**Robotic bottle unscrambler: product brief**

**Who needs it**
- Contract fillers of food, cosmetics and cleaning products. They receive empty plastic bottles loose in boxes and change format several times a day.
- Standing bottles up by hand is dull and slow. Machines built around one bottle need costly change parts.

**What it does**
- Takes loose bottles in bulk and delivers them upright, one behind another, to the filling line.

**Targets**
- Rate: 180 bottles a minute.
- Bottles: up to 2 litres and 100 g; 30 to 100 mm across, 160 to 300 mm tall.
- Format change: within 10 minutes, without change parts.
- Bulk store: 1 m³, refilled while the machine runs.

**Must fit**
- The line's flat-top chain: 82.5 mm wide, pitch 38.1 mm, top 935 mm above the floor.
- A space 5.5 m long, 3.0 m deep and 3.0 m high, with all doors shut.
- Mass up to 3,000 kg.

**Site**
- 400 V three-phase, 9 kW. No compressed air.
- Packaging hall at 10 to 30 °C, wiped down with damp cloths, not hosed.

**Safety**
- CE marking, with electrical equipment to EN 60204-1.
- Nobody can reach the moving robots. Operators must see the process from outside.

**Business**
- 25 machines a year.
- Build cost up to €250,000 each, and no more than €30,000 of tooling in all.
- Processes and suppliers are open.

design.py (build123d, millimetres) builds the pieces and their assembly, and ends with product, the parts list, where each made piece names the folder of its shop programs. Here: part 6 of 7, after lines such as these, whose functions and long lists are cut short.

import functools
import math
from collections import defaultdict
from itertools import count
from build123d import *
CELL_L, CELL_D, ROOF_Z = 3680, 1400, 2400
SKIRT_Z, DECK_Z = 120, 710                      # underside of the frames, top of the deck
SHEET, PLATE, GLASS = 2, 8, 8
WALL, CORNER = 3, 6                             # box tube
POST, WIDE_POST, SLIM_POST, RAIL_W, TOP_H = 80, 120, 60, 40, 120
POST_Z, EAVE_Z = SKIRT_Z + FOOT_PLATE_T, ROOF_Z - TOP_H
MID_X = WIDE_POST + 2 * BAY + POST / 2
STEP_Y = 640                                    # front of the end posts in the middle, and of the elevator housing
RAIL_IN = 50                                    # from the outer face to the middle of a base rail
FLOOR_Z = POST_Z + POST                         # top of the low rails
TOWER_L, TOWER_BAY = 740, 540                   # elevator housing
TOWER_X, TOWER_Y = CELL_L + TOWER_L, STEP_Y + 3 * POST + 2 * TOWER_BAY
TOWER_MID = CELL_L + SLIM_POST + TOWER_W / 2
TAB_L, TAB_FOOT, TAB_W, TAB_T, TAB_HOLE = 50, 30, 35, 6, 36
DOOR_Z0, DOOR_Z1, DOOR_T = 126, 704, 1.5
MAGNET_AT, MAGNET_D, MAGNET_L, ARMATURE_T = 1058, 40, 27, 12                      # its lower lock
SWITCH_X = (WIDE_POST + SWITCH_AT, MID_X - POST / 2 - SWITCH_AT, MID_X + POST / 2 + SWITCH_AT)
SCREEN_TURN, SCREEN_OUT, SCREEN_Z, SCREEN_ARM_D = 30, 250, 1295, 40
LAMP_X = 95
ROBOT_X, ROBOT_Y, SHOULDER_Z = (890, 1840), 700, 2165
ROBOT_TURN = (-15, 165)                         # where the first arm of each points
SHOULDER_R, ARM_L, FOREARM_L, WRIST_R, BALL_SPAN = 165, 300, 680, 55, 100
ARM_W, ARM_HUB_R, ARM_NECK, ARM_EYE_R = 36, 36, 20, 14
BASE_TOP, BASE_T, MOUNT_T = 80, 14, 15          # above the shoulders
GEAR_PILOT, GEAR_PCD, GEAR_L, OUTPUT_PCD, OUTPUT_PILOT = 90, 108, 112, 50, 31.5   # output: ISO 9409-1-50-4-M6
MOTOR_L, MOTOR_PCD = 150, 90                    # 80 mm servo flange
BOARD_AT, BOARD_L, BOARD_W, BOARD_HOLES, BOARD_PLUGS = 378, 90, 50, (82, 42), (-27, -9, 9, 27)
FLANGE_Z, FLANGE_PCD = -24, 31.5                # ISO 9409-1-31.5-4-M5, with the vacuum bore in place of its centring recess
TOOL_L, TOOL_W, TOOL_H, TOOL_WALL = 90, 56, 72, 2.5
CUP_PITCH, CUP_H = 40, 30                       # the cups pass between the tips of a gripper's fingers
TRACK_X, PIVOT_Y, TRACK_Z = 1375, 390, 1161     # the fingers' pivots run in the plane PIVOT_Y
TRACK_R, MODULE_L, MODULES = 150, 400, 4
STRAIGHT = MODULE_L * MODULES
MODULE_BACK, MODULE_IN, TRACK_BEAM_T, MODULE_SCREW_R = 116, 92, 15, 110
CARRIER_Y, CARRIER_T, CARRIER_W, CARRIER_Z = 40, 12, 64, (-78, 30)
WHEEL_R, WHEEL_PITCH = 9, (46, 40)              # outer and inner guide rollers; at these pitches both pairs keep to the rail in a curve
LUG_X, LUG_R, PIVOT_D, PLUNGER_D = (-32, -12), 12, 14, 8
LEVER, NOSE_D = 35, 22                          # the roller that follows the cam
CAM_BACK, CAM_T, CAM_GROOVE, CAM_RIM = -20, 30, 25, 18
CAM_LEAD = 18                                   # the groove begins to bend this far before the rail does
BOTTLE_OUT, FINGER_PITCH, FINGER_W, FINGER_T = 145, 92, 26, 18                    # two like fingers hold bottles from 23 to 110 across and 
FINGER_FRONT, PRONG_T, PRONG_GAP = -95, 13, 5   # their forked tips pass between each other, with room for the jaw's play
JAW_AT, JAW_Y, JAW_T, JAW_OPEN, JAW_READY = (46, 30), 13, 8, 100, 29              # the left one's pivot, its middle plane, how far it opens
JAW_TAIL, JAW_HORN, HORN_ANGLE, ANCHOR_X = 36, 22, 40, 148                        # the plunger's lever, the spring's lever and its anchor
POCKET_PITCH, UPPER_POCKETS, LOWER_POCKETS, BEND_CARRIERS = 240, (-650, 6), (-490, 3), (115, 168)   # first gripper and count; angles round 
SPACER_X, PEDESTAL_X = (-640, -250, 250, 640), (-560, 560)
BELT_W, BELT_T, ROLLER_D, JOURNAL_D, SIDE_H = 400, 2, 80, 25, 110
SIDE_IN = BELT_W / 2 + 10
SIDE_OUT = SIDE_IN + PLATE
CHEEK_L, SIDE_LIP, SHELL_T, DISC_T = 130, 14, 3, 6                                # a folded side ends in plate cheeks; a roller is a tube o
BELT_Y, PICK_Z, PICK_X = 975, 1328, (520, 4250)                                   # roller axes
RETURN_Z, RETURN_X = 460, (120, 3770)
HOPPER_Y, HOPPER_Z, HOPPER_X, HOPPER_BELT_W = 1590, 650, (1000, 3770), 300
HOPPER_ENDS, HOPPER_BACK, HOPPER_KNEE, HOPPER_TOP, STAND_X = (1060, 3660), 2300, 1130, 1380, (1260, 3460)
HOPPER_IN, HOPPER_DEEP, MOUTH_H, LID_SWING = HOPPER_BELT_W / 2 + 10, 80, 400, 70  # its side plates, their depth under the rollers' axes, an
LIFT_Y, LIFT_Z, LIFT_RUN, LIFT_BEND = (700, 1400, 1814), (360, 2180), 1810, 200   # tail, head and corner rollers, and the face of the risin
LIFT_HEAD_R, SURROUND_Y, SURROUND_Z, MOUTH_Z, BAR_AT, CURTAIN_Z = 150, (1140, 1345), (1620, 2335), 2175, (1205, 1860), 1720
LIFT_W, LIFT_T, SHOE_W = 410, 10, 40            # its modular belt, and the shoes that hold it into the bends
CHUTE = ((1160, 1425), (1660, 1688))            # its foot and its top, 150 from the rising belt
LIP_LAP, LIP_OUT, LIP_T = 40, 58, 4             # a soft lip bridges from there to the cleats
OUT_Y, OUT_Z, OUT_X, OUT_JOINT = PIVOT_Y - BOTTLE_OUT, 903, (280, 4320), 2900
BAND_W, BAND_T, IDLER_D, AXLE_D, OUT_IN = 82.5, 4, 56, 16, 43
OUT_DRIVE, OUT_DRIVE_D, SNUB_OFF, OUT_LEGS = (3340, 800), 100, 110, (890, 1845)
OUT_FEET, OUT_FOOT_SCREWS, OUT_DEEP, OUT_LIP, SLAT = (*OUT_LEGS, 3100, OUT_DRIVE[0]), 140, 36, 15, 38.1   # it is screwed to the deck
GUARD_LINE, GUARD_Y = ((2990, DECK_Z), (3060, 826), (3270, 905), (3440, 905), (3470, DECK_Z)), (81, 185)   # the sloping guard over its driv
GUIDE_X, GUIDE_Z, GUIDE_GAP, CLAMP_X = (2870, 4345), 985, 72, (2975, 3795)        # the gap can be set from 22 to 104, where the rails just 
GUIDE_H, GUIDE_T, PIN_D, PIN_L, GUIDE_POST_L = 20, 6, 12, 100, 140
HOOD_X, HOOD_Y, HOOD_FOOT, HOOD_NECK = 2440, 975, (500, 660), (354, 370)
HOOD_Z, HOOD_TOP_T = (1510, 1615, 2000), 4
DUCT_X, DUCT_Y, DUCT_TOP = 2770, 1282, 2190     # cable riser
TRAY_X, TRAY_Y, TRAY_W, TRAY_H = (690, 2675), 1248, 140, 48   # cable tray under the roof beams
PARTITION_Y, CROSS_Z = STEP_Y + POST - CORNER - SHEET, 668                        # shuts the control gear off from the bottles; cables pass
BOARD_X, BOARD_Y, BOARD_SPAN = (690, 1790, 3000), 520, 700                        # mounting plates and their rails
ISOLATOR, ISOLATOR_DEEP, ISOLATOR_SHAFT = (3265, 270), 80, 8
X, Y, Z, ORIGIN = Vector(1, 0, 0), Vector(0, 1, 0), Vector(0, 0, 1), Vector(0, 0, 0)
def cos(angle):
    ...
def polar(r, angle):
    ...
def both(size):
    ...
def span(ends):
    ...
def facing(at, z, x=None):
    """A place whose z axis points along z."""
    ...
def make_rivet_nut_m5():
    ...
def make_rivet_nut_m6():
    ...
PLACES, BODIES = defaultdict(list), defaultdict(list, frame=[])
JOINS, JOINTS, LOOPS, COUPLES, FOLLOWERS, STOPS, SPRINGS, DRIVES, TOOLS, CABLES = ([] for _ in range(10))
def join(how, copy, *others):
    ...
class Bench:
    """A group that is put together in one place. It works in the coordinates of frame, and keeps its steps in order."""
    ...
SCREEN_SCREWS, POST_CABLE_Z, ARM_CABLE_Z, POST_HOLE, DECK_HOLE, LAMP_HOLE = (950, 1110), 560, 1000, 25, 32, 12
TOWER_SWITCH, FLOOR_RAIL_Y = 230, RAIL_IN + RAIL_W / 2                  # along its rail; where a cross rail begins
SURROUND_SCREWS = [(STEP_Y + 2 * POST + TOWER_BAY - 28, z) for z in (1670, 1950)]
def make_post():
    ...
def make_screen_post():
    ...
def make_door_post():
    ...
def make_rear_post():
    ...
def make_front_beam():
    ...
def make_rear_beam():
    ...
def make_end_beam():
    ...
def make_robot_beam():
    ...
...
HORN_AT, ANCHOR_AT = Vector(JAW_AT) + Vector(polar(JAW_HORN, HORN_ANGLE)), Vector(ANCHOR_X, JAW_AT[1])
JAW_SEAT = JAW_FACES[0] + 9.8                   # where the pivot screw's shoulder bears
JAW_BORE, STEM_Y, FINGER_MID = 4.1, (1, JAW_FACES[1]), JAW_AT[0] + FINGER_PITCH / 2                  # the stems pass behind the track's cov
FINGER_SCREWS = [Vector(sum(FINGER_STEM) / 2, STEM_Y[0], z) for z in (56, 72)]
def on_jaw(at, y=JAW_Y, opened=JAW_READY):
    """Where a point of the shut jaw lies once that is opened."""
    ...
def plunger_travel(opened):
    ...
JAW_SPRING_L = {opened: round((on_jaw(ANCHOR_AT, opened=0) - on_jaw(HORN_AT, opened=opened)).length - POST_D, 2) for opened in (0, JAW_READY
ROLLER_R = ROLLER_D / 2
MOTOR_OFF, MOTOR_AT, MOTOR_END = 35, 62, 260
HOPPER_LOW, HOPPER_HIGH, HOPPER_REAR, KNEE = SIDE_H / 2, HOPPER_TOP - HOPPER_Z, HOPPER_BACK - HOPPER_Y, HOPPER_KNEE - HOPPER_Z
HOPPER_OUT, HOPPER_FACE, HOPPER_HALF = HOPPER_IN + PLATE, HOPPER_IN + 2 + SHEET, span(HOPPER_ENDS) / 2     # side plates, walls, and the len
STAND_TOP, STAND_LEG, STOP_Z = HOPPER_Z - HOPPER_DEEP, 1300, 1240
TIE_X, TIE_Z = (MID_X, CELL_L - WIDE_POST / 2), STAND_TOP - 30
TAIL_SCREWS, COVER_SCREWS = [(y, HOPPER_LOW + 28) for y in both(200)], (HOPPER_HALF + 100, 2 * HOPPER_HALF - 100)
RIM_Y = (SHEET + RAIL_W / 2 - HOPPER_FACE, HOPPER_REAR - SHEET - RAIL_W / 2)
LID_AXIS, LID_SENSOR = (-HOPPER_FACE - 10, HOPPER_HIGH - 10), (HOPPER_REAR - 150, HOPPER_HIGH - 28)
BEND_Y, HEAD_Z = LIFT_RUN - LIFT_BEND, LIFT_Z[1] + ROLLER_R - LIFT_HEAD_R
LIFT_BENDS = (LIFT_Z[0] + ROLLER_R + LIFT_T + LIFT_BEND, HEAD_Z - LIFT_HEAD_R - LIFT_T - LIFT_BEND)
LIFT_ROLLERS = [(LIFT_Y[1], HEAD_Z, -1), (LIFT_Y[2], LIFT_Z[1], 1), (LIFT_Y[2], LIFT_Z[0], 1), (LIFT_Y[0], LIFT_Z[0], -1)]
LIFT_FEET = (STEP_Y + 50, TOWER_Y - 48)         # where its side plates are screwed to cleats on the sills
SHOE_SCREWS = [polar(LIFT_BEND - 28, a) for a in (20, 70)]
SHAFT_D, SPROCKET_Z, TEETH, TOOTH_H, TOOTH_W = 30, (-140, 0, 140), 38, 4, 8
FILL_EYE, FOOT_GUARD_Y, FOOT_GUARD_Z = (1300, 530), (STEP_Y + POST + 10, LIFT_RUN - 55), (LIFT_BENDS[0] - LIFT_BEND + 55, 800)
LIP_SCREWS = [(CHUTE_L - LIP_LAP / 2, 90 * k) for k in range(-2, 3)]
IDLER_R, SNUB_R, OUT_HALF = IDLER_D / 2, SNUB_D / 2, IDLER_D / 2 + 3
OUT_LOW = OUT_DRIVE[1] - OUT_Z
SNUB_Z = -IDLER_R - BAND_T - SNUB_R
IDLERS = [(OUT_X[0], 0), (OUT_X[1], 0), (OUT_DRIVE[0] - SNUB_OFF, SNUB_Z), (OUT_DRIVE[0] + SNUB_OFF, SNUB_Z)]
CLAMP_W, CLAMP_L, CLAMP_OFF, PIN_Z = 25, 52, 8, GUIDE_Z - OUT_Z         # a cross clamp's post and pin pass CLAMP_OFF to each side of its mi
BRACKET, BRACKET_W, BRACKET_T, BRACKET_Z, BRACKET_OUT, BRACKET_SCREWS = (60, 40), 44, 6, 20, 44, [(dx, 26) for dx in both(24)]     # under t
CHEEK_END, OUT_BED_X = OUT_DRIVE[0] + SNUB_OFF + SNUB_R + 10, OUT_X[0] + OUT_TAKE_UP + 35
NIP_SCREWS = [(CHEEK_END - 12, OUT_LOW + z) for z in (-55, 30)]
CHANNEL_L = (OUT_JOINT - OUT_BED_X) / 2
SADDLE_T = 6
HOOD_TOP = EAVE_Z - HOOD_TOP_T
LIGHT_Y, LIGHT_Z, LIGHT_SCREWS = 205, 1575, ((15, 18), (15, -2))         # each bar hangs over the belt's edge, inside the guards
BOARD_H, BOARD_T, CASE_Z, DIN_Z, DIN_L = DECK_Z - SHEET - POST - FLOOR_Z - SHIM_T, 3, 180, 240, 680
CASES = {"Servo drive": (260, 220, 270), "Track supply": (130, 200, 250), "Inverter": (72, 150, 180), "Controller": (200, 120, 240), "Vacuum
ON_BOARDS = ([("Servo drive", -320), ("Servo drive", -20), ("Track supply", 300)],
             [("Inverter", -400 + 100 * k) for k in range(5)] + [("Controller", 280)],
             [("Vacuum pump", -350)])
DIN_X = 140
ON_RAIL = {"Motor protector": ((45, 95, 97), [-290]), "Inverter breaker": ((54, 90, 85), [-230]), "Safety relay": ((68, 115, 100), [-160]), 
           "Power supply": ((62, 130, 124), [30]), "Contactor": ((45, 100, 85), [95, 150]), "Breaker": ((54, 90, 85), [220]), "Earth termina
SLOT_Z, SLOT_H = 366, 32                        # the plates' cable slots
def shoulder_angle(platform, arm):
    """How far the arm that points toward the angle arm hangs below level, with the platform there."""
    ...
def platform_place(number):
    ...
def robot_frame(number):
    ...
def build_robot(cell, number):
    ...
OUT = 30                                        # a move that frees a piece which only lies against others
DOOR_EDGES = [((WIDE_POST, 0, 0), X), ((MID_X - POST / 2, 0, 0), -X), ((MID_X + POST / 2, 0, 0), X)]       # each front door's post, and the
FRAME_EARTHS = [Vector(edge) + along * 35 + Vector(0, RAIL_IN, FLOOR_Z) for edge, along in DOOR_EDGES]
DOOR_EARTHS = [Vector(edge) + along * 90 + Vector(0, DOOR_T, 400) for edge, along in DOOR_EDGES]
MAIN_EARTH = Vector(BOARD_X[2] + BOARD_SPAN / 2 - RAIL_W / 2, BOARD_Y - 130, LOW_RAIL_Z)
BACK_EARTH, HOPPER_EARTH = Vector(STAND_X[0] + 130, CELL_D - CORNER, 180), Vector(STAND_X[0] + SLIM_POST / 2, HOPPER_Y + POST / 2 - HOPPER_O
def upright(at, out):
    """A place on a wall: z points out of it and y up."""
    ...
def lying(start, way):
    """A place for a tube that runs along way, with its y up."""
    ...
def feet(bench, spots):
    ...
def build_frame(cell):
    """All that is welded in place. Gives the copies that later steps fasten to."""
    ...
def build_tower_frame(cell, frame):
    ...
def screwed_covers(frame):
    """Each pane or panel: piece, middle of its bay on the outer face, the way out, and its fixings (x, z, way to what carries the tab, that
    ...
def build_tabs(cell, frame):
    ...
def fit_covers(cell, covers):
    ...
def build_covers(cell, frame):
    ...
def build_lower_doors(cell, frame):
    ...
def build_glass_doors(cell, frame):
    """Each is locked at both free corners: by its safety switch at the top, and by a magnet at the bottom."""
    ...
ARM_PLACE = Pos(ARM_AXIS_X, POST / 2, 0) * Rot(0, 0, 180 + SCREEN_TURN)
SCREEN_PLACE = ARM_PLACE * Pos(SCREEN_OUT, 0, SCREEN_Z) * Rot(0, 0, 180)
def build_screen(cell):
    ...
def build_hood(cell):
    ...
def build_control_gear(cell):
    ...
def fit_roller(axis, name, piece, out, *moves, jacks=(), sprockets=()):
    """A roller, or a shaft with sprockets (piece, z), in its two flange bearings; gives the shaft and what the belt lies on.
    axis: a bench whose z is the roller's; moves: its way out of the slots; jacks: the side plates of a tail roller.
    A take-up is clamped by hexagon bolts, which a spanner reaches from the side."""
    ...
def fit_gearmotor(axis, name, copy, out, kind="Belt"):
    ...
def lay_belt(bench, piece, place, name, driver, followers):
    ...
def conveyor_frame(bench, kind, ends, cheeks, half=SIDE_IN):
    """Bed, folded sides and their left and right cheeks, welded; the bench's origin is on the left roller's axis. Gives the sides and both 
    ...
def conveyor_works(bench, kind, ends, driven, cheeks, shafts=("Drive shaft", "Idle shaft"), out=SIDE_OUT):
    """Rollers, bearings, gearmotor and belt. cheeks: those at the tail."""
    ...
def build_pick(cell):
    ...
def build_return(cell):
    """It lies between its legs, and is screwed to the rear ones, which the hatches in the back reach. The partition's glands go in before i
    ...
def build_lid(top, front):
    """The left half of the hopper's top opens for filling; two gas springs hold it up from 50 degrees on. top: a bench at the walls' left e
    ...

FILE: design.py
def build_hopper(cell):
    hopper = cell.group("hopper", Pos(HOPPER_X[0], HOPPER_Y, HOPPER_Z))
    sides, tail, head = conveyor_frame(hopper, "Hopper", HOPPER_X, ("Hopper tail cheek", "Hopper drive cheek"), HOPPER_IN)
    top = hopper.moved(Pos(HOPPER_ENDS[0] - HOPPER_X[0], 0, 0))
    pan = hopper.put("Hopper pan", Pos(0, 0, -HOPPER_DEEP), -Z * OUT, weld=sides)
    front = top.put("Hopper front", upright((0, SHEET - HOPPER_FACE, 0), -Y), Z * OUT, weld=sides[:1])
    backs = [top.put("Hopper back", Pos(x, 0, 0), Z * OUT, weld=sides[1:]) for x in (0, HOPPER_HALF)]
    join("weld", *backs)
    top.put("Hopper end", upright((-SHEET, 0, 0), X), -X * OUT, weld=[front, backs[0]])
    mouth = top.put("Hopper mouth", upright((2 * HOPPER_HALF, 0, 0), X), X * OUT, weld=[front, backs[1]])
    cheeks = [top.put("Mouth cheek", upright((2 * HOPPER_HALF + x, y, 0), -Y), X * OUT, weld=[wall, head[y > 0]]) for x, y, wall in ((0, SHEET - HOPPER_FACE, front), (SHEET, HOPPER_FACE, mouth))]
    top.put("Mouth roof", Pos(2 * HOPPER_HALF, 0, MOUTH_H), Z * OUT, weld=[mouth, *cheeks])
    rims = [top.put("Hopper rim", lying((0, y, HOPPER_HIGH - RAIL_W / 2), X), Z * 50, weld=walls) for y, walls in zip(RIM_Y, ([front], backs))]
    top.put("Hopper cross bar", lying((HOPPER_HALF, RIM_Y[0] + RAIL_W / 2, HOPPER_HIGH - RAIL_W / 2), Y), Z * 50, weld=rims)
    floor = hopper.moved(Pos(-HOPPER_X[0], 0, -HOPPER_Z))
    spots = []
    for x, back in zip(STAND_X, backs):
        bar = floor.put("Stand bar", lying((x, -HOPPER_OUT, STAND_TOP - SLIM_POST / 2), Y), -Z * OUT, weld=sides)
        for piece, y, way, others in (("Stand leg", POST / 2 - HOPPER_OUT, -Z, [bar]), ("Stand post", HOPPER_REAR + POST / 2, Y, [bar, back])):
            leg = floor.put(piece, Pos(x, y, POST_Z), way * OUT, weld=others)
            floor.put("Slim foot plate", Pos(x, y, SKIRT_Z), -Z * OUT, weld=[leg])
            spots.append((x, y))
        box = floor.moved(upright((x, HOPPER_REAR + POST, STOP_Z), Y))
        box.put("Stop box", Pos(), Z * OUT)
        box.screws(5, 16, [(0, y, 3) for y in both(92)], Z)
        box.put("Stop button", Pos(0, 0, 55), Z * 12)
    for x in TIE_X:
        floor.put("Hopper tie", upright((x - PLATE, -HOPPER_Y, 0), X), -Z * OUT, weld=[sides[0], pan])
    floor.put("Earth stud", facing(HOPPER_EARTH - Y * HOPPER_Y, X), X * OUT, weld=["Stand leg-1"])
    feet(floor, spots)
    conveyor_works(hopper, "Hopper", HOPPER_X, 1, tail, ("Hopper drive shaft", "Hopper idle shaft"), HOPPER_OUT)
    hopper.put("Tail cover", Pos(), -X * OUT)
    top.screws(5, 12, [(-2 * SHEET, y, z) for y, z in TAIL_SCREWS], -X, kind="Button screw")
    top.put("Lid sensor", upright((-SHEET, *LID_SENSOR), -X), -X * OUT)
    top.put("Photocell nut", upright((0, *LID_SENSOR), -X), X * 10, -Z * 40, X * 60, Z * 200)
    build_lid(top, front)
    top.put("Hopper cover", Pos(0, 0, HOPPER_HIGH), Z * OUT)
    top.screws(5, 12, [(x, y, HOPPER_HIGH + DOOR_T) for x in COVER_SCREWS for y in RIM_Y], Z, kind="Button screw")
    cell.fit(hopper, Y * 4, -X * 200, Y * 600)
    cell.screws(6, 16, [(x - PLATE, CELL_D + TAB_HOLE, TIE_Z) for x in TIE_X], -X, -Z * 100, Y * 1200, washer="Washer M6")
    guard = cell.moved(upright((CELL_L + CORNER - SHEET, 0, 0), X))
    guard.put("Motor guard", Pos(), -Z * 180, X * 800)
    guard.screws(5, 12, [(*p, 0) for p in MOTOR_GUARD_SCREWS], -Z, -Z * 30, X * 800, kind="Button screw")

def build_elevator(cell, frame):
    lift = cell.group("elevator", Pos(TOWER_MID, 0, 0))
    beds = [lift.put("Elevator foot bed", facing((0, LIFT_Y[0] + CHEEK_L, LIFT_Z[0] + ROLLER_R), Z, Y))]
    plates = [lift.put("Elevator side", upright((-SIDE_OUT, 0, 0), X), -X * OUT, weld=beds)]
    beds.append(lift.put("Elevator rise bed", facing((0, LIFT_RUN + LIFT_T, LIFT_BENDS[0]), -Y, Z), X * OUT, weld=plates))
    slope = Vector(0, *CHUTE[1]) - Vector(0, *CHUTE[0])
    chute = lift.moved(facing((0, *CHUTE[0]), X.cross(slope), slope))
    beds.append(chute.put("Chute", Pos(), -Y * OUT, weld=plates))
    plates.append(lift.put("Elevator side", upright((SIDE_IN, 0, 0), X), X * OUT, weld=beds))
    chute.put("Chute lip", Pos(0, 0, SHEET), Z * OUT)
    chute.screws(5, 16, [(*p, SHEET + LIP_T) for p in LIP_SCREWS], Z, kind="Button screw", washer="Washer M5")
    lift.put("Feed guard", upright((-SIDE_OUT - SHEET, 0, 0), X), -X * OUT, weld=plates[:1])
    lift.put("Foot guard", upright((SIDE_OUT, 0, 0), X), X * OUT, weld=plates[1:])
    lift.put("Photocell", upright((SIDE_OUT + SHEET, *FILL_EYE), X), X * OUT)
    lift.put("Photocell nut", upright((SIDE_OUT, *FILL_EYE), X), -X * OUT)
    for side in (-1, 1):
        for z, up in zip(LIFT_BENDS, (-1, 1)):
            lift.put("Belt shoe", facing((side * SIDE_IN, BEND_Y, z), -X * side, Z * up if side == up else Y), -X * side * OUT)
        lift.screws(6, 25, [(side * SIDE_OUT, BEND_Y + y, z + up * dz) for y, dz in SHOE_SCREWS for z, up in zip(LIFT_BENDS, (-1, 1))], X * side, kind="Button screw")
    axes = [lift.moved(facing((0, y, z), X, Y)) for y, z, _ in LIFT_ROLLERS]
    head, wheel = fit_roller(axes[0], "elevator", "Elevator shaft", SIDE_OUT, -X * 300, sprockets=[("Sprocket", z) for z in SPROCKET_Z])
    idlers = {name: fit_roller(axis, name, "Idle shaft", SIDE_OUT, X * 100 * opens, jacks=plates if opens < 0 else ())[1]
              for name, axis, (_, _, opens) in zip(("elevator top idler", "elevator low idler", "elevator tail"), axes[1:], LIFT_ROLLERS[1:])}
    cell.fit(lift, -X * 15, Y * 1500)
    for y, out in zip(LIFT_FEET, (-Y, Y)):
        cell.screws(6, 16, [(TOWER_MID + x, y, FLOOR_Z + TAB_HOLE) for x in (-SIDE_OUT, SIDE_IN)], -X, out * 150)
    fit_gearmotor(cell.moved(axes[0].frame), "elevator", head, SIDE_OUT, "Lift")
    lay_belt(cell.moved(lift.frame), "Elevator belt", upright(ORIGIN, X), "elevator", wheel, idlers)
    build_surround(cell)


def build_surround(cell):
    hood, (left, right), (y, z) = cell.group("elevator hood"), SURROUND_X, BAR_AT
    front = hood.put("Head hood", Pos(left, 0, 0))
    cheeks = [hood.put("Head cheek", upright((left - SHEET, 0, 0), X), -X * OUT, weld=[front])]
    bar = hood.put("Head bar", lying((left, y, z), X) * Rot(0, 0, -90), -Y * 100, weld=cheeks)
    hood.put("Head cheek", upright((right, 0, 0), X), X * OUT, weld=[front, bar])
    behind = y + BAR_W / 2 + CURTAIN_T
    hood.put("Curtain", upright((left, behind, 0), -Y), Y * 160)
    hood.screws(5, 16, [(left + x, behind, z) for x in CURTAIN_SCREWS], Y, kind="Button screw", washer="Washer M5")
    cell.fit(hood, -Y * 330, -Z * 25, X * 800)
    cell.screws(6, 10, [(left - SHEET, *p) for p in SURROUND_SCREWS], -X, -Y * 300, X * 800, kind="Button screw")
    cell.screws(6, 16, [(right, *p) for p in SURROUND_SCREWS], -X, -Y * 300, X * 800, kind="Button screw")


OUTFEED = Pos(0, OUT_Y, OUT_Z)


def build_outfeed_frame(cell):
    body = cell.group("outfeed frame", OUTFEED)
    beds = [body.put("Outfeed bed", Pos(OUT_BED_X, 0, IDLER_R))]
    beds.append(body.put("Outfeed bed", Pos((OUT_BED_X + OUT_X[1] - 40) / 2, 0, IDLER_R), X * OUT, weld=beds[:1]))
    longs = [[body.put("Outfeed long side", Pos(OUT_BED_X + (k + 0.5) * CHANNEL_L, side * OUT_IN, 0) * Rot(0, 0, 90 - 90 * side), Y * side * OUT, weld=beds[:k + 1]) for side in (-1, 1)] for k in (0, 1)]
    drives = []
    for y, first, second in zip((-OUT_IN, OUT_IN + PLATE), *longs):
        join("weld", first, second)
        body.put("Outfeed nose", upright((0, y, 0), -Y), -X * OUT, weld=[first])
        drives.append(body.put("Outfeed drive side", upright((0, y, 0), -Y), X * OUT, weld=[beds[1], second]))
    for x in OUT_FEET:
        over = drives
        if x in OUT_LEGS:
            saddle = body.put("Outfeed saddle", Pos(x, 0, -OUT_DEEP - SADDLE_T), -Z * OUT, weld=longs[OUT_LEGS.index(x)])
            over = [body.put("Outfeed leg", Pos(x, 0, DECK_Z + PLATE - OUT_Z), -Z * OUT, weld=[saddle])]
        body.put("Outfeed foot", Pos(x, 0, DECK_Z - OUT_Z), -Z * OUT, weld=over)
    cell.fit(body, X * 3500)
    cell.screws(6, 20, [(*p, DECK_Z + PLATE) for p in DECK_SCREWS], Z, Z * 260)


def build_outfeed(cell, frame):
    line = cell.moved(OUTFEED)
    drive = line.moved(facing((OUT_DRIVE[0], 0, OUT_LOW), -Y, -X))
    copy, wheel = fit_roller(drive, "outfeed", "Outfeed shaft", OUT_IN + PLATE, -X * 220, -Z * 60, -X * 1000, sprockets=[("Chain sprocket", 0)])
    idlers = {}
    for k, ((x, z), way) in enumerate(zip(IDLERS, (-X * 80, X * 70, -X * 280, X * 100)), 1):
        name = f"outfeed idler {k}"
        idler = line.group(name, facing((x, 0, z), Y))
        idler.put("Axle", Pos())
        idlers[name] = idler.put("Snub roller" if z == SNUB_Z else "Idler", Pos(), Z * 90, body=name)
        line.fit(idler, way)
        for side in (-1, 1):
            line.screws(8, 20, [(x, side * (OUT_IN + PLATE), z)], Y * side, kind="Button screw")
        line.joint(name, "hinge", "frame", name, (x, 0, z), -Y)
    line.put("Nip guard", Pos(), X * 40)
    for side in (-1, 1):
        line.screws(6, 10, [(x, side * (OUT_IN + PLATE + SHEET), z) for x, z in NIP_SCREWS], Y * side, kind="Button screw")
    fit_gearmotor(drive, "outfeed", copy, OUT_IN + PLATE, "Outfeed")
    lay_belt(line, "Outfeed chain", Pos(), "outfeed", wheel, idlers)
    fit_covers(cell, [cover for cover in screwed_covers(frame) if cover[0] == "Outfeed pane"])
    build_guides(line)


def build_drive_guard(cell):
    guard = cell.group("drive guard")
    top = guard.put("Drive guard", Pos())
    guard.put("Drive guard front", upright((0, GUARD_Y[0], 0), -Y), -Y * OUT, weld=[top])
    cell.fit(guard, Z * 80, -Y * 300)
    cell.screws(6, 16, [(*p, DECK_Z + SHEET) for p in DRIVE_GUARD_SCREWS], Z, Z * 260, kind="Button screw")


def build_guides(line):
    for side, hand in ((-1, "front"), (1, "rear")):
        out, clamps = Y * side, [line.moved(facing((x, side * (OUT_IN + PLATE + BRACKET_OUT), PIN_Z), X, Y)) for x in CLAMP_X]
        for x, clamp in zip(CLAMP_X, clamps):
            place = facing((x - CLAMP_OFF, side * (OUT_IN + PLATE), BRACKET_Z), Z.cross(out), out)
            stand = line.group(f"{hand} guide post at {x}", place)
            bracket = stand.put("Post bracket", Pos())
            stand.put("Guide post", facing((BRACKET_OUT, BRACKET_T, 0), -Y), -Y * 10, weld=[bracket])
            line.fit(stand, out * OUT)
            line.moved(place).screws(6, 12, [(BRACKET_T, drop, dx) for dx, drop in BRACKET_SCREWS], X, kind="Button screw")
            clamp.put("Rail clamp", Pos(), Y * 100)
            clamp.put("Star knob", facing(-Z * (CLAMP_OFF + PIN_D / 2), -Z), -Z * 15)
        guide = line.group(f"{hand} guide", Pos(0, side * GUIDE_GAP / 2, PIN_Z))
        rail = guide.put("Guide rail", facing((GUIDE_X[0], side * GUIDE_T / 2, 0), X, Z))
        for x in CLAMP_X:
            guide.put("Guide pin", facing((x + CLAMP_OFF, 0, 0), out), out * 15, weld=[rail])
        line.fit(guide, -out * 58, Z * 100, -out * 28, X * 1600)
        for clamp in clamps:
            clamp.put("Star knob", Pos(0, 0, CLAMP_OFF + PIN_D / 2), Z * 15)


# ---------------------------------------------------------------- assembly: carrier loop
# The loop is endless and has no stops. Each joint is only the straight or the bend that its carrier stands on, and the controller keeps the carriers apart.
# A straight ends where the curve takes over: for a carrier at the bend of the cam's groove, for an opener where its inner roller has run 5 mm onto the curved rail
STRAIGHT_REACH = {"Carrier": (STRAIGHT - WHEEL_PITCH[0]) / 2, "Opener": (STRAIGHT - WHEEL_PITCH[1]) / 2 + 5}


def build_carrier(loop, name, piece, place, motor):
    """A carrier or an opener, as a group. On the rail, its inner rollers are turned up by their studs' ends and locked by their nuts."""
    carrier = loop.group(name, place, name)
    plate = carrier.put(piece, Pos())
    magnet = carrier.put("Magnet plate", Pos(), Y * 10, glue=[plate])
    carrier.each("Guide roller", [facing((x, CARRIER_BACK, z), Y) for x, z in OUTER_WHEELS], Y * 12)
    carrier.each("Eccentric roller", [facing((x, CARRIER_BACK, z), Y) for x, z in INNER_WHEELS], Y * 20)
    carrier.each("Nut M6", [facing((x, CARRIER_Y, z), -Y) for x, z in INNER_WHEELS], -Y * 60)
    carrier.put("Support roller", facing(SUPPORT_AT, -Z), -Z * 12)
    DRIVES.append({"joint": name, "by": [motor, magnet], "rated": 30, "peak": 80, "speed": 2000})
    return carrier, plate


def build_gripper(carrier, plate, number, swing, cam=None):
    """The fingers, swung forward by swing. In a bend they are shut, and name their cam; along a straight their roller runs in a straight groove, and the opener holds them parallel.
    The opener's pad lies on the plunger's head: as the opener drops back it pushes the plunger in by as much, and the jaw's spring pushes it out again."""
    name, jaw, plunger = (f"{part} {number}" for part in ("finger", "jaw", "plunger"))
    along, opened = facing(ORIGIN, X, -Y), 0 if cam else JAW_READY
    pushed, pivot = plunger_travel(opened), on_jaw(JAW_AT, 0)
    carrier.put("Pivot bush", along, -X * 25, press=[plate])
    finger = carrier.group(name, Rot(swing, 0, 0), name)
    arm = finger.put("Gripper arm", Pos())
    axle = finger.put("Pivot axle", along, -X * 30, glue=[arm])
    finger.put("Thread insert", facing(STEM * STEM_L, STEM), STEM * 15, press=[arm])
    finger.put("Thread insert", facing(pivot + Y * JAW_SEAT, -Y), -Y * 20, press=[arm])
    stem = finger.put("Plunger", Pos(pushed, 0, 0) * along, X * 110, body=plunger)
    join("glue", finger.dowel(POST_D, 24, (ANCHOR_X, ARM_Y[2], JAW_AT[1]), -Y, []), arm)
    horn = on_jaw(HORN_AT, SPRING_Y, opened)
    way = (on_jaw(ANCHOR_AT, SPRING_Y, 0) - horn).normalized()
    ends = [horn + way * (POST_D / 2 + reach) for reach in (0, JAW_SPRING_L[opened])]
    spring = finger.put("Jaw spring" if opened else "Shut jaw spring", facing(ends[0], way), -way * 6, -Y * 30, -Z * 60)
    lever = finger.group(jaw, Pos(pivot) * Rot(0, JAW_READY - opened, 0) * Pos(-pivot), jaw)
    left = lever.put("Left finger", Pos())
    join("glue", lever.dowel(TAIL_PIN, 14, on_jaw(TAIL_AT, JAW_FACES[1]), -Y, []), left)
    lever.put("Spring post", facing(on_jaw(HORN_AT, JAW_FACES[1]), Y), Y * 16)
    lever.put("Lock nut M4", facing(on_jaw(HORN_AT, JAW_FACES[0]), -Y), -Y * 10)
    finger.fit(lever, *([Z * 18, -Y * 30, Z * 200] if opened else [Z * 9, Vector(-35, 0, 35), -Y * 30, Z * 200]))
    finger.put("Pivot screw", facing(pivot + Y * (JAW_SEAT - 10), -Y), -Y * 24)
    for insert in finger.each("Thread insert", [facing(p + Y * span(STEM_Y), -Y) for p in FINGER_SCREWS], -Y * 20):
        join("press", insert, arm)
    finger.put("Right finger", Pos(), X * 60)
    finger.screws(6, 25, FINGER_SCREWS, -Y, kind="Button screw")
    nose = finger.put("Cam roller", facing(STEM * STEM_L, STEM), STEM * 12)
    carrier.fit(finger, X * 85)
    finger = carrier.moved(Rot(swing, 0, 0), name)
    finger.put("Axle clip", along * Pos(0, 0, CLIP_X) * Rot(0, 0, 180), -Y * 20, snap=[axle])
    head, = finger.screws(5, 10, [(PLUNGER_END + pushed, 0, 0)], -X, kind="Button screw", body=plunger)

    stroke, free = [-pushed, round(STROKE - pushed, 2)], {"after": {f"opener {number}": pushed}} if opened else {}
    finger.joint(name, "hinge", carrier.body, name, (sum(LUG_X) / 2, 0, 0), X, range=[round(-swing, 1), round(90 - swing, 1)])
    finger.joint(plunger, "slide", name, plunger, ORIGIN, X, range=stroke, holds_by="load", **free)      # it falls back until the jaw meets the bottle
    finger.joint(jaw, "hinge", name, jaw, pivot + Y * JAW_Y, -Y, range=[-opened, JAW_OPEN - opened], **free)
    STOPS.extend([{"joint": plunger, "at": stroke[0], "between": [stem, axle]}, {"joint": plunger, "at": stroke[1], "between": [head, axle]}])
    LOOPS.append({"type": "slot", "between": [plunger, jaw], "at": finger.point(*on_jaw(TAIL_AT, CORE_R + 2.5, opened)), "axis": finger.way(Y), "along": finger.way(Z)})
    SPRINGS.append({"copy": spring, "from": [jaw, finger.point(*ends[0])], "to": [name, finger.point(*ends[1])]})
    if cam:
        FOLLOWERS.append({"joint": name, "between": [nose, cam], "pushed": True})
    else:
        LOOPS.append({"type": "slot", "between": ["frame", name], "at": finger.point(*(STEM * LEVER)), "axis": [0, 1, 0], "along": [1, 0, 0]})


def build_loop(cell):
    """The carriers are threaded on at the open ends of the straights and of the left curve; the curves close the loop."""
    loop, number, front, back = cell.group("carrier loop", Pos(TRACK_X, PIVOT_Y, TRACK_Z)), 0, CAM_BACK - CAM_T, MODULE_BACK + TRACK_BEAM_T
    cam_place = upright((0, CAM_BACK, 0), -Y)
    beam = loop.put("Track beam", upright((0, back, 0), -Y))
    modules = [loop.put("Straight module", place, -Y * OUT) for place in MODULE_PLACES]

    def fix_modules(which):
        for p in MODULE_DOWELS[which]:
            loop.dowel(6, 24, p - Y * (24 - TRACK_BEAM_T), Y, [beam])
        loop.screws(8, 25, [p + Y * TRACK_BEAM_T for p in MODULE_SCREWS[which]], Y)

    fix_modules(slice(-4))
    loop.each("Cam spacer", [facing((x, CAM_BACK, z), Y) for x, z in SPACERS], -Y * 150)
    loop.screws(8, 30, [(x, back, z) for x, z in SPACERS], Y)
    loop.put("Cam", cam_place, -Y * OUT)
    loop.put("Track cover", Pos(), -Y * 40)
    loop.screws(8, 45, [(x, front - COVER_T, 0) for x in SPACER_X], -Y, kind="Button screw")
    for run, (first, pockets) in enumerate((UPPER_POCKETS, LOWER_POCKETS)):
        way = 1 - 2 * run                       # of a carrier's own x
        for k in range(pockets):
            number += 1
            pair = {}
            for piece, x in (("Opener", first + k * POCKET_PITCH - way * (POCKET_L - plunger_travel(JAW_READY))), ("Carrier", first + k * POCKET_PITCH)):
                pair[x] = build_carrier(loop, f"{piece.lower()} {number}", piece, Pos(x, 0, 0) * Rot(0, 180 * run, 0) * Pos(0, 0, TRACK_R), modules[run * MODULES + int((way * x + STRAIGHT / 2) // MODULE_L)])
            build_gripper(*pair[x], number, 90 * run)
            for x, (carrier, plate) in sorted(pair.items()):
                loop.fit(carrier, X * (STRAIGHT / 2 + ANCHOR_X + 20 - x))
                carrier.joint(carrier.name, "slide", "frame", carrier.name, (0, RAIL_MID, 0), -X, range=[round(way * x + end, 1) for end in both(2 * STRAIGHT_REACH[plate.split("-")[0]])])
    loop.put("Curved module", CURVE_PLACES[0], X * 80)
    bend, number = loop.group("left curve", Pos(-STRAIGHT / 2, 0, 0)), number + 1
    curve = bend.put("Curved module", Rot(0, 180, 0))
    for piece, angle in zip(("Carrier", "Opener"), BEND_CARRIERS):
        carrier, plate = build_carrier(bend, f"{piece.lower()} {number}", piece, Rot(0, -angle, 0) * Pos(0, 0, TRACK_R - BEND_IN), curve)
        DRIVES[-1].update(rated=4.5, peak=12, speed=760)
        if piece == "Carrier":
            r, _ = cam_blend(CAM_RUNS[0])
            centre = Vector(CAM_RUNS[0] - r, -CAM_LEAD).rotate(Axis.Z, -angle)          # of the groove's arc, along the carrier's z and across it
            groove = centre.X + math.sqrt(r ** 2 - centre.Y ** 2) - TRACK_R + BEND_IN
            build_gripper(carrier, plate, number, 45 - math.degrees(math.asin(groove / LEVER)), cam="Left cam end-1")
        bend.fit(carrier, turn={"at": bend.point(0, 0, 0), "axis": bend.way(-Y), "angle": 205 - angle}, **{"from": bend.way(X), "travel": 30})
        bend.joint(carrier.name, "hinge", "frame", carrier.name, (0, RAIL_MID, 0), -Y, range=[25 - angle, 170 - angle])
    loop.fit(bend, -X * 120)
    fix_modules(slice(-4, None))
    loop.put("Cam end", cam_place, -Y * 200)
    loop.put("Left cam end", cam_place, -Y * 34, Vector(75, 0, 50), -Y * 200)
    loop.screws(8, 45, [(x, front, z) for x, z in SPACERS[len(SPACER_X):]], -Y, kind="Button screw", washer="Washer M8")
    loop.each("End guard", [Rot(0, 0, turn) * upright((0, (front - GUARD_T / 2) * cos(turn), 0), -Y) for turn in (0, 180)], -Y * 10)
    loop.screws(6, 16, [(side * x, front - GUARD_T, z) for x, z in GUARD_SCREWS for side in (-1, 1)], -Y, kind="Button screw")
    cell.fit(loop, -Y * 700)
    web = Vector(TRACK_X, PIVOT_Y + back + 4, TRACK_Z)
    for x, z in PEDESTAL_DOWELS:
        cell.dowel(6, 16, web + Vector(x, -16, z), Y, [beam], Y * 60, -X * 2100)
    cell.screws(10, 16, [web + Vector(x, 0, z) for x, z in PEDESTAL_SCREWS], Y, Y * 60, -X * 2100)


# ---------------------------------------------------------------- cables, all
POWER, SIGNAL, HOSE, EARTH = "#2b2c2f plastic", "#7b7f84 plastic", "#d7dce0 plastic", "#8fae2c plastic"
RUN_Z, UNDER_Z, OVER_Z = FLOOR_Z + SLOT_Z, 55, 2340     # behind the plates, under the frame, between the roof beams
LANES, RISERS = count(), iter(ENTRY_WAYS)
# The vacuum hose is tied along an arm and along its left rod. Between its ties it hangs in a loop round the shoulder's axis, and in another beside the elbow
HOSE_Y, HOSE_OFF = -ARM_W / 2 - 6, -13
HOSE_ON_BASE = ((SHOULDER_R + 50, HOSE_Y, 70), (SHOULDER_R - 5, -45, 25))
HOSE_ON_ARM = ((20, -35, -60), (130, HOSE_Y, 0), (230, HOSE_Y, 0), (240, -90, 0))   # from the shoulder: along, aside and up
HOSE_ON_ROD = ((10, -80, 90), (0, HOSE_OFF, 110), (0, HOSE_OFF, 520))              # from the elbow's ball: across, aside and along


def cable(d, finish, *corners):
    """Runs along corners, bent to three and a half diameters. A corner is a point on the frame, or (body, point)."""
    bodies, points = zip(*(c if isinstance(c, tuple) and len(c) == 2 else ("frame", c) for c in corners))
    points = [Vector(p) for p in points]
    ways = [(b - a).normalized() for a, b in zip(points, points[1:])]
    marks = [(bodies[0], points[0], ways[0])]
    for body, point, before, after in zip(bodies[1:], points[1:], ways, ways[1:]):
        leg = max(3.5 * d * math.tan(math.radians(before.get_angle(after)) / 2), d)
        marks += [(body, point - before * leg, before), (body, point + after * leg, after)]
    marks.append((bodies[-1], points[-1], ways[-1]))
    CABLES.append({"d": d, "finish": finish, "through": [[body, [round(c, 2) for c in point], [round(c, 4) for c in way]] for body, point, way in marks]})


def terminal(name, number=0, aside=0, row=0):
    """Up from a unit on a mounting plate to the height of the slots; its control terminals are in rows behind the power's on a rail unit, and in front of them on a case."""
    if name in ON_RAIL:
        (_, _, height), places = ON_RAIL[name]
        x, y, z = BOARD_X[2] + DIN_X + places[number], BOARD_Y - 60 + 14 * row, DIN_Z + height / 2
    else:
        x = [BOARD_X[k] + at for k, units in enumerate(ON_BOARDS) for unit, at in units if unit == name][number]
        y, z = BOARD_Y - 100 - 15 * row, CASE_Z + CASES[name][2] / 2
    return [Vector(x + aside, y, FLOOR_Z + z), Vector(x + aside, y, RUN_Z)]


def behind(start, x):
    """From a terminal through its plate's slot, and along a lane of its own to x."""
    y = BOARD_Y + 30 + 11 * (next(LANES) % 9)
    return [*start, *([Vector(start[-1].X, y, RUN_Z)] if abs(x - start[-1].X) > 70 else []), Vector(x, y, RUN_Z)]


def across(start, x, y, z=CROSS_Z):
    """Through the partition and over the return belt, to x and y."""
    way = behind(start, x)
    return [*way, Vector(x, way[-1].Y, z), Vector(x, y, z)]


def below(start, gland):
    """Through a gland in the floor, to under the frame."""
    _, x, y = gland
    return [*behind(start, x - 100), Vector(x, y, RUN_Z), Vector(x, y, UNDER_Z)]


def up_riser(start):
    dx, dz = next(RISERS)
    way = across(start, DUCT_X + dx, DUCT_Y - dz, CROSS_Z + dz)
    return [*way, Vector(way[-1].X, way[-1].Y, EAVE_Z - TRAY_H + 9 + 11 * (dx // ENTRY_PITCH % 2))]


def overhead(start, spot, z=OVER_Z):
    """Up the riser, along the tray, and between the roof beams to above spot."""
    way = up_riser(start)
    top = way[-1]
    y = TRAY_Y + 1.2 * (top.X - DUCT_X) + 0.8 * (top.Y - DUCT_Y)
    round_motor = [p for x in ROBOT_X if abs(spot.X - x) < 50 and spot.Y < ROBOT_Y for p in (Vector(spot.X, ROBOT_Y + 130, z), Vector(x - 75, ROBOT_Y, z))]
    return [*way, Vector(TRAY_X[1] + 20, y, top.Z), Vector(spot.X, y, top.Z), Vector(spot.X, y, z), *round_motor, Vector(spot.X, spot.Y, z)]


def robot_cables(number):
    """Motor and encoder cables, the brakes' leads through their release button and board, and the vacuum hose."""
    tag, frame, platform = f"R{number + 1}", robot_frame(number), platform_place(number)
    at = lambda turn, *p: (frame * Rot(0, 0, turn) * Pos(*p)).position
    hole = lambda k, dx, dy, z: at(LOBES[k], CABLE_HOLE[0] + dx, CABLE_HOLE[1] + dy, z)
    plug_y, plug_z, board_z = ARM_W / 2 + GEAR_L + MOTOR_L - 60, 48, BASE_TOP - 16
    board = lambda y, out=0: at(LOBES[0], BOARD_AT - BOARD_W / 2 - out, y, board_z)
    drive = lambda aside: terminal("Servo drive", number, aside)
    for k, arm in enumerate(ARMS):
        cable(10, POWER, *overhead(drive(25 * k - 100), hole(k, 0, 0, 0)), hole(k, 0, 0, plug_z), at(arm, SHOULDER_R, plug_y, plug_z))
    cable(8, POWER, *overhead(drive(-25), at(0, 120, -140, 0), SHOULDER_Z + 210), at(0, 0, -140, 210), at(0, 0, -46, 210))
    over = BASE_TOP + MOUNT_T + 12
    release = lambda x, y, z=over: (frame * RELEASE_AT * Pos(x, y, z)).position
    for start, y in ((drive(0), -12), (terminal("Terminal block", 0, 45 - 10 * number, 1), 12)):
        cable(5, SIGNAL, *overhead(start, release(-10, y)), release(-10, y, over + 6))
    cable(5, SIGNAL, release(-22, -42), release(-22, -80), hole(0, 3, -9, over), hole(0, 3, -9, board_z), board(BOARD_PLUGS[0], 40), board(BOARD_PLUGS[0]))
    cable(4, SIGNAL, board(BOARD_PLUGS[3]), board(BOARD_PLUGS[3], 12), at(ARMS[0], SHOULDER_R, plug_y + 45, plug_z), at(ARMS[0], SHOULDER_R, plug_y + 30, plug_z))
    for k, offset, y in ((1, (5, 9), BOARD_PLUGS[2]), (2, (10, 0), BOARD_PLUGS[1])):
        cable(4, SIGNAL, board(y), board(y, 30), hole(0, *offset, board_z), hole(0, *offset, over), hole(k, 3, -9, over), hole(k, 3, -9, plug_z), at(ARMS[k], SHOULDER_R + 8, plug_y, plug_z))

    arm, angle = ARMS[1], shoulder_angle(platform, ARMS[1])
    on_arm = lambda *p: (Pos(SHOULDER_R, 0, 0) * Rot(0, angle, 0) * Pos(*p)).position
    elbow, wrist = on_arm(ARM_L, -BALL_SPAN / 2, 0), Vector(*turn_by(-arm, [tuple(platform)])[0]) + Vector(WRIST_R, -BALL_SPAN / 2, 0)
    on_rod = lambda *p: Plane(elbow, Y.cross(wrist - elbow), wrist - elbow).from_local_coords(p)
    on_platform = lambda r, z: at(0, *(platform + Vector(*polar(r, LOBES[0]), z)))
    cable(6, HOSE, *overhead(terminal("Vacuum pump", 0, 45 + 15 * number), at(arm, *HOSE_ON_BASE[0])), *[at(arm, *p) for p in HOSE_ON_BASE],
          *[(f"{tag} A2 arm", at(arm, *on_arm(*p))) for p in HOSE_ON_ARM], *[(f"{tag} A2 left rod", at(arm, *on_rod(*p))) for p in HOSE_ON_ROD],
          *[(f"{tag} platform", on_platform(r, z)) for r, z in ((75, 70), (75, PORT_Z), (40, PORT_Z))])


def conveyor_cables():
    """Each gear motor's cable carries its power, brake and encoder cores."""
    inverter = lambda number: terminal("Inverter", number, 15)
    motor_y = SIDE_OUT + MOTOR_AT
    x, y = PICK_CABLE
    cable(10, POWER, *across(inverter(0), x, y), (x, y, PICK_Z - MOTOR_OFF), (PICK_X[0] + MOTOR_END, y, PICK_Z - MOTOR_OFF))
    x = PARTITION_GLANDS[1][1]
    cable(10, POWER, *across(inverter(1), x, BELT_Y + motor_y), (x, BELT_Y + motor_y, RETURN_Z + MOTOR_OFF), (RETURN_X[1] - MOTOR_END, BELT_Y + motor_y, RETURN_Z + MOTOR_OFF))
    x, y, z = HOPPER_X[1] - MOTOR_END + 45, HOPPER_Y + HOPPER_OUT + MOTOR_AT, HOPPER_Z + MOTOR_OFF - 50
    cable(10, POWER, *below(inverter(2), FLOOR_GLANDS[1]), (x, 1500, UNDER_Z), (x, y, UNDER_Z), (x, y, z))
    cable(10, POWER, *below(inverter(3), FLOOR_GLANDS[2]), (*TOWER_GLAND, UNDER_Z), (*TOWER_GLAND, HEAD_Z + MOTOR_OFF - 50))
    (y, z), x, over = FILL_EYE, TOWER_MID + SIDE_OUT + SHEET + 36, FOOT_GUARD_Z[1] + 30
    cable(6, SIGNAL, *across(terminal("Terminal block", 0, 0), PARTITION_GLANDS[2][1], y), (CELL_L + 80, y, CROSS_Z), (CELL_L + 80, y, over), (x + 30, y, over), (x + 30, y, z), (x, y, z))
    _, x, y = DECK_GLANDS[2]
    cable(10, POWER, *behind(inverter(4), MID_X + 70), (MID_X + 70, y, RUN_Z), (x, y, RUN_Z), (x, y, OUT_DRIVE[1] - MOTOR_OFF), (OUT_DRIVE[0] - MOTOR_END, y, OUT_DRIVE[1] - MOTOR_OFF))
    for d, finish, start, (_, x, y), side in ((12, POWER, terminal("Track supply", 0, -30), DECK_GLANDS[0], 1), (6, SIGNAL, terminal("Controller", 0, -80), DECK_GLANDS[1], -1)):
        inside = Vector(TRACK_X - 40, PIVOT_Y + MODULE_BACK - 30, TRACK_Z + 10 * side)
        cable(d, finish, *start, (start[0].X, y, RUN_Z), (x, y, RUN_Z), (x, y, inside.Z), (inside.X, y, inside.Z), inside, inside + Z * side * (TRACK_R - MODULE_IN - 10))


def hopper_cables():
    """The stop buttons at both ends of the hopper, in a chain to the safety relay. The lid's sensor has its own lead and input."""
    y, wall, low, run = HOPPER_BACK + POST + 25, HOPPER_BACK + 4, STOP_Z - 35, HOPPER_KNEE + 15
    left, right = STAND_X
    cable(6, SIGNAL, *below(terminal("Safety relay", 0, 24, 1), FLOOR_GLANDS[3]), (right + 20, HOPPER_Y + 100, UNDER_Z), (right + 20, y, UNDER_Z), (right + 20, y, low))
    cable(6, SIGNAL, (right - 20, y, low), (right - 20, y, run), (right - 70, y, run), (right - 70, wall, run), (left + 70, wall, run), (left + 70, y, run), (left + 20, y, run), (left + 20, y, low))
    x, (at, z) = HOPPER_ENDS[0] - SHEET - 36, (HOPPER_Y + LID_SENSOR[0], HOPPER_Z + LID_SENSOR[1])
    cable(5, SIGNAL, *below(terminal("Safety relay", 0, 12, 1), FLOOR_GLANDS[4]), (left - 40, HOPPER_Y + 100, UNDER_Z), (left - 40, wall + 30, UNDER_Z), (left - 40, wall + 30, run), (x - 30, wall, run), (x - 30, at, run), (x - 30, at, z), (x, at, z))

def magnet_cables():
    """The front doors' lower locks, up through the deck; the tower door's comes down from its switch."""
    y, z, r = GLASS + GLASS_PAD + ARMATURE_T + MAGNET_L / 2, WIDE_LOCKS[1][1], MAGNET_D / 2
    xs = [edge[0] + along.X * MAGNET_AT for edge, along in DOOR_EDGES]
    for (_, x, back), aside, magnet in zip(DECK_GLANDS[3:], (-12, 18), xs[::2]):
        cable(4, SIGNAL, *behind(terminal("Safety relay", 0, aside, 2), x), (x, back, RUN_Z), (x, back, z + 4), (x, y, z), (magnet - r, y, z))
    cable(4, SIGNAL, (xs[0] + r, y, z), (xs[1] - r, y, z))
    x, ((switch, top), (magnet, z)), front = TOWER_X - y, TOWER_LOCKS, STEP_Y + POST
    cable(4, SIGNAL, (x, front + switch + 32, top + 30), (x, front + TOWER_BAY - 4, top + 30), (x, front + TOWER_BAY - 4, z + 90), (x, front + magnet, z + 50), (x, front + magnet, z + r))


def sensor_cables():
    """Camera and lights; door switches in a chain; signal tower; screen with its stop button."""
    hood = lambda *p: Vector(HOOD_X, HOOD_Y, 0) + Vector(*p)
    cable(6, SIGNAL, *overhead(terminal("Controller", 0, -55), hood(-10, 110, 0)), hood(-10, 110, HOOD_TOP - 45), hood(-10, 25, HOOD_TOP - 45))
    for side in (-1, 1):
        x, y = 6 + 5 * side, side * (LIGHT_Y - 15)
        cable(5, SIGNAL, *overhead(terminal("Terminal block", 0, 10 * side), hood(x, 110, 0)), hood(x, 110, HOOD_TOP - 100), hood(150, side * 160, HOOD_Z[2]), hood(190, y, LIGHT_Z + 80), hood(190, y, LIGHT_Z + 30))
    switch = Vector(TOWER_X - POST / 2 - 8, STEP_Y + POST + TOWER_SWITCH, EAVE_Z - 25)
    cable(4, SIGNAL, *up_riser(terminal("Safety relay", 0, 12)), (CELL_L - 300, switch.Y, switch.Z), switch)

    def in_post(start, x, z):
        way = behind(start, WIDE_POST + 40)
        return [*way, (x, 400, POST_CABLE_Z), (x, POST / 2, POST_CABLE_Z), (x, POST / 2, z)]

    beam_z, y = EAVE_Z + 50, POST / 2 - 5
    cable(4, SIGNAL, *in_post(terminal("Terminal block", 0, 30), WIDE_POST / 2 + 7, EAVE_Z - 300), (LAMP_X, POST / 2, EAVE_Z - 100), (LAMP_X, POST / 2, ROOF_Z + SHEET + 40))
    cable(4, SIGNAL, *in_post(terminal("Safety relay", 0, 0), WIDE_POST / 2 + 2, EAVE_Z - 300), (LAMP_X + 5, POST / 2, EAVE_Z - 100), (LAMP_X + 5, POST / 2, beam_z), (SWITCH_X[0] - 2.2, y, beam_z), (SWITCH_X[0] - 2.2, y, EAVE_Z))
    for a, b in zip(SWITCH_X, SWITCH_X[1:]):
        cable(4, SIGNAL, (a + 2.2, y, EAVE_Z), (a + 2.2, y, beam_z), (b - 2.2, y, beam_z), (b - 2.2, y, EAVE_Z))
    for d, start, x, y in ((6, terminal("Safety relay", 0, -12), -5, 0), (6, terminal("Controller", 0, -30), -2, 6), (5, terminal("Terminal block", 0, -15), 4, -6)):      # stop button, data, 24 V
        arm = [(ARM_PLACE * Pos(out, y, z)).position for out, z in ((0, ARM_CABLE_Z), (0, ARM_RUN_Z - 8), (SCREEN_OUT, ARM_RUN_Z + 8), (SCREEN_OUT, SCREEN_Z + WIRING_Z))]
        cable(d, SIGNAL, *in_post(start, WIDE_POST / 2 + x, ARM_CABLE_Z), *arm)
    x, y, z = STOP_AT
    for lane, aside in ((2, 3), (7, -3)):
        way = ((-6, lane, WIRING_Z), (-6, lane, WIRING_Z - 16), (x + aside, lane, WIRING_Z - 16), (x + aside, lane, z), (x + aside, y + 8, z))
        cable(2.5, SIGNAL, *[(SCREEN_PLACE * Pos(*p)).position for p in way])


def supply_cables():
    """Mains through its gland to the isolator over it, and on into the breaker from below; then from unit to unit, the mains at 400 V in 2.5 mm2, and low voltage and signals in thinner cables."""
    (_, x, y), z, breaker = FLOOR_GLANDS[0], ISOLATOR[1], terminal("Breaker")[0]
    cable(12, POWER, (x, y, 0), (x, y, z - 35))
    cable(12, POWER, (x + 30, y, z), (breaker.X, y, z), (breaker.X, y, breaker.Z - ON_RAIL["Breaker"][0][2]))
    mains = [(("Breaker", 0, -15), ("Contactor", 0, 14)), (("Contactor", 0, -14), ("Contactor", 1, 14)), (("Breaker", 0, 0), ("Power supply", 0, 20)),
             (("Contactor", 1, -14), ("Servo drive", 0, 60)), (("Servo drive", 0, 90), ("Servo drive", 1, 60)), (("Servo drive", 1, 90), ("Track supply", 0, 30)),
             (("Contactor", 1, 0), ("Motor protector", 0, 14)), (("Motor protector", 0, -14), ("Vacuum pump", 0, 90)),
             (("Contactor", 1, 0, 1), ("Inverter breaker", 0, 15)), (("Inverter breaker", 0, -15), ("Inverter", 4, -20)),
             *[(("Inverter", k + 1, -20), ("Inverter", k, -5)) for k in range(4)]]
    chain = lambda first, units, row: list(zip([first, *[(*unit, -20, row) for unit in units]], [(*unit, 20, row) for unit in units]))
    inverters, servos = [("Inverter", k) for k in range(4, -1, -1)], [("Servo drive", 1), ("Servo drive", 0)]
    feed = [(("Power supply", 0, -5, 1), ("Terminal block", 0, 5, 1))]
    low_voltage = [(("Terminal block", 0, -25), ("Safety relay", 0, 6)), (("Terminal block", 0, -35), ("Controller", 0, 80)),
                   (("Terminal block", 0, -45), ("Vacuum pump", 0, 75)), *chain(("Terminal block", 0, -45, 1), inverters + servos, 1)]
    coils = [(("Safety relay", 0, -6 - 18 * k), ("Contactor", k, 14, 2)) for k in range(2)]
    torque_off = chain(("Safety relay", 0, -24, 1), inverters + servos, 2)
    hopper_creep = [(("Safety relay", 0, 0, 1), ("Inverter", 2, 0, 2))]
    bus = [(("Controller", 0, 55), ("Terminal block", 0, -25, 1)), *chain(("Controller", 0, 30), inverters + servos, 3)]
    belt_position = [(("Inverter", 0, 0, 3), ("Controller", 0, 5))]
    for d, finish, links in ((10, POWER, mains + feed), (5, POWER, low_voltage + coils), (5, "#e8c81e plastic", torque_off + hopper_creep), (6, SIGNAL, bus + belt_position)):
        for source, load in links:
            start, end = terminal(*source), terminal(*load)
            if 8 * d < abs(start[0].X - end[0].X) < 400:
                cable(d, finish, *start, *end[::-1])
            else:
                cable(d, finish, *behind(start, end[0].X), *end[::-1])
    start, fan = terminal("Terminal block", 0, 20), Vector(CELL_L - RAIL_IN - RAIL_W / 2 - 30, FAN_Y, FAN_Z + FAN_SIZE / 2 - 1)
    cable(4, SIGNAL, *start, (start[0].X, FAN_Y + 30, RUN_Z), (fan.X, FAN_Y, RUN_Z), fan)


def earth_leads():
    """The mains' earth core goes first to the frame; from there to the earth terminal, the lower doors and the hopper."""
    main, (_, x, y) = MAIN_EARTH - X * EARTH_H, FLOOR_GLANDS[0]
    cable(5, EARTH, (x, y - 9, POST_Z + 10), (x, y - 9, main.Z), (x, main.Y + 3, main.Z), main + Y * 3)
    start = terminal("Earth terminal")
    cable(5, EARTH, *start, (start[0].X, main.Y - 3, RUN_Z), (start[0].X, main.Y - 3, 260), (main.X - 35, main.Y - 3, 260), main - Vector(35, 3, 0), main - Y * 3)
    for k, (post, door) in enumerate(zip(FRAME_EARTHS, DOOR_EARTHS), 1):
        cable(4, EARTH, post + Vector(0, -3, EARTH_H), post + Vector(0, -3, 70), (door.X, 150, 330), *[(f"lower door {k}", door + Y * out) for out in (70, EARTH_H)])
    cable(4, EARTH, BACK_EARTH + Y * EARTH_H, (BACK_EARTH.X, HOPPER_EARTH.Y, HOPPER_EARTH.Z), HOPPER_EARTH + X * EARTH_H)


def lay_cables():
    for number in range(2):
        robot_cables(number)
    conveyor_cables()
    hopper_cables()
    magnet_cables()
    sensor_cables()
    supply_cables()
    earth_leads()


def build():
    cell = Bench("cell")
    frame = build_frame(cell)
    build_outfeed_frame(cell)
    build_tower_frame(cell, frame)
    build_tabs(cell, frame)
    feet(cell, [p for p in POSTS if p != POSTS[4]] + [(MID_X, POST / 2), (MID_X, CELL_D - POST / 2), frame["tower_foot"]])
    build_pick(cell)
    for number in (1, 0):
        build_robot(cell, number)
    build_elevator(cell, frame)
    build_return(cell)
    build_hood(cell)
    build_loop(cell)
    build_outfeed(cell, frame)
    build_control_gear(cell)
    build_drive_guard(cell)
    build_lower_doors(cell, frame)
    build_glass_doors(cell, frame)
    build_covers(cell, frame)
    build_hopper(cell)
    build_screen(cell)
    lay_cables()
    return cell.steps


# ---------------------------------------------------------------- show and ratings
def reach(number, x, y, z, turn):
    """The joint values that bring a robot's cups to x, y, z in the cell."""
    goal = turn_by(-ROBOT_TURN[number], [(x - ROBOT_X[number], y - ROBOT_Y, z - SHOULDER_Z - FLANGE_Z + TOOL_H + CUP_H)])[0]
    angles = [shoulder_angle(goal, arm) - shoulder_angle(platform_place(number), arm) for arm in ARMS]
    return {f"R{number + 1} A{k}": round(angle, 1) for k, angle in enumerate([*angles, turn], 1)}


def show():
    """Each robot lifts a bottle off the belt, turns it neck to the front and lowers it into an open gripper, which shuts on it. Meanwhile the lower grippers let go over the outfeed."""
    lying_z, gripper_z, lift, seconds = PICK_Z + ROLLER_R + BELT_T + 65, TRACK_Z + TRACK_R + BOTTLE_OUT + 38, (40, 70), 0.75
    wide, clear = (round(plunger_travel(opened) - plunger_travel(JAW_READY), 1) for opened in (JAW_READY + 30, JAW_OPEN - 1))      # to take a bottle in, and to let it run off
    belts = {"pick belt": -110, "return belt": 100, "hopper belt": 30, "elevator": -25, "outfeed": -72}        # degrees a second
    lower, bend = range(UPPER_POCKETS[1] + 1, UPPER_POCKETS[1] + LOWER_POCKETS[1] + 1), UPPER_POCKETS[1] + LOWER_POCKETS[1] + 1

    def pocket(number, travel, drop):
        return {f"carrier {number}": round(travel, 1), f"opener {number}": round(round(travel, 1) - drop, 1), f"plunger {number}": drop}

    steps = []
    for k in range(1, 9):
        time = k * seconds
        move = {name: round(speed * time, 1) for name, speed in belts.items()}
        for number in lower:
            move.update(pocket(number, 65 * time, clear * (k >= 4)))
        move.update({f"carrier {bend}": round(time, 1), f"opener {bend}": round(0.3 * time, 1)})
        for number, (place, start) in enumerate(((2, -1), (5, 2))):
            belt, gripper = (ROBOT_X[number] - 70, BELT_Y - 60), (TRACK_X + UPPER_POCKETS[0] + (place - 1) * POCKET_PITCH + FINGER_MID, PIVOT_Y + FINGER_FRONT + 2 * PRONG_T)
            middle, (low, high), turn = [(a + b) / 2 for a, b in zip(belt, gripper)], [gripper_z + z for z in lift], 90 - ROBOT_TURN[number]
            cycle = [(belt, lying_z, turn - 180, 0), (belt, low, turn - 180, 0), (middle, low, turn - 90, wide), (gripper, high, turn, wide),
                     (gripper, gripper_z, turn, wide), (gripper, gripper_z, turn, 0), (gripper, high, turn, 0), (middle, low, turn - 90, 0)]
            spot, z, angle, drop = cycle[(start + k) % len(cycle)]
            move.update({**reach(number, *spot, z, angle), **pocket(place, 0, drop)})
        steps.append({"move": move, "seconds": seconds, "steady": True})
    return [{"light": True, "seconds": 0.1}, *steps]


SPEC = {"grams": 2600000,
        "volts": 400, "watts": 9000, "size": [None, None, ROOF_Z + 215]}


if __name__ == "__main__":
    order = build()
    assembly = Compound(children=[
        *[at * make_rivet_nut_m5() for at in PLACES["Rivet nut M5"]],  # Rivet nut M5
        *[at * make_rivet_nut_m6() for at in PLACES["Rivet nut M6"]],  # Rivet nut M6
        *[at * make_post() for at in PLACES["Post"]],  # Post
        *[at * make_screen_post() for at in PLACES["Screen post"]],  # Screen post
        *[at * make_door_post() for at in PLACES["Door post"]],  # Door post
        *[at * make_rear_post() for at in PLACES["Rear post"]],  # Rear post
        *[at * make_front_beam() for at in PLACES["Front beam"]],  # Front beam
        *[at * make_rear_beam() for at in PLACES["Rear beam"]],  # Rear beam
        *[at * make_end_beam() for at in PLACES["End beam"]],  # End beam
        *[at * make_robot_beam() for at in PLACES["Robot beam"]],  # Robot beam
        *[at * make_hood_beam() for at in PLACES["Hood beam"]],  # Hood beam
        *[at * make_long_rail() for at in PLACES["Long rail"]],  # Long rail
        *[at * make_short_rail() for at in PLACES["Short rail"]],  # Short rail
        *[at * make_front_end_rail() for at in PLACES["Front end rail"]],  # Front end rail
        *[at * make_rear_end_rail() for at in PLACES["Rear end rail"]],  # Rear end rail
        *[at * make_deck_rail() for at in PLACES["Deck rail"]],  # Deck rail
        *[at * make_middle_rail() for at in PLACES["Middle rail"]],  # Middle rail
        *[at * make_floor_rail() for at in PLACES["Floor rail"]],  # Floor rail
        *[at * make_brace() for at in PLACES["Brace"]],  # Brace
        *[at * make_mullion() for at in PLACES["Mullion"]],  # Mullion
        *[at * make_transom() for at in PLACES["Transom"]],  # Transom
        *[at * make_cable_duct() for at in PLACES["Cable duct"]],  # Cable duct
        *[at * make_duct_stay() for at in PLACES["Duct stay"]],  # Duct stay
        *[at * make_cable_tray() for at in PLACES["Cable tray"]],  # Cable tray
        *[at * make_wide_foot_plate() for at in PLACES["Wide foot plate"]],  # Wide foot plate
        *[at * make_foot_plate() for at in PLACES["Foot plate"]],  # Foot plate
        *[at * make_slim_foot_plate() for at in PLACES["Slim foot plate"]],  # Slim foot plate
        *[at * make_foot() for at in PLACES["Foot"]],  # Foot
        *[at * make_lock_nut() for at in PLACES["Lock nut"]],  # Lock nut
        *[at * make_nut_m8() for at in PLACES["Nut M8"]],  # Nut M8
        *[at * make_nut_m6() for at in PLACES["Nut M6"]],  # Nut M6
        *[at * make_lock_nut_m4() for at in PLACES["Lock nut M4"]],  # Lock nut M4
        *[at * make_thread_insert() for at in PLACES["Thread insert"]],  # Thread insert
        *[at * make_washer_m5() for at in PLACES["Washer M5"]],  # Washer M5
        *[at * make_washer_m6() for at in PLACES["Washer M6"]],  # Washer M6
        *[at * make_washer_m8() for at in PLACES["Washer M8"]],  # Washer M8
        *[at * make_glass_bush() for at in PLACES["Glass bush"]],  # Glass bush
        *[at * make_glass_pad() for at in PLACES["Glass pad"]],  # Glass pad
        *[at * make_earth_stud() for at in PLACES["Earth stud"]],  # Earth stud
        *[at * make_cable_gland() for at in PLACES["Cable gland"]],  # Cable gland
        *[at * make_gland_nut() for at in PLACES["Gland nut"]],  # Gland nut
        *[at * make_small_gland() for at in PLACES["Small gland"]],  # Small gland
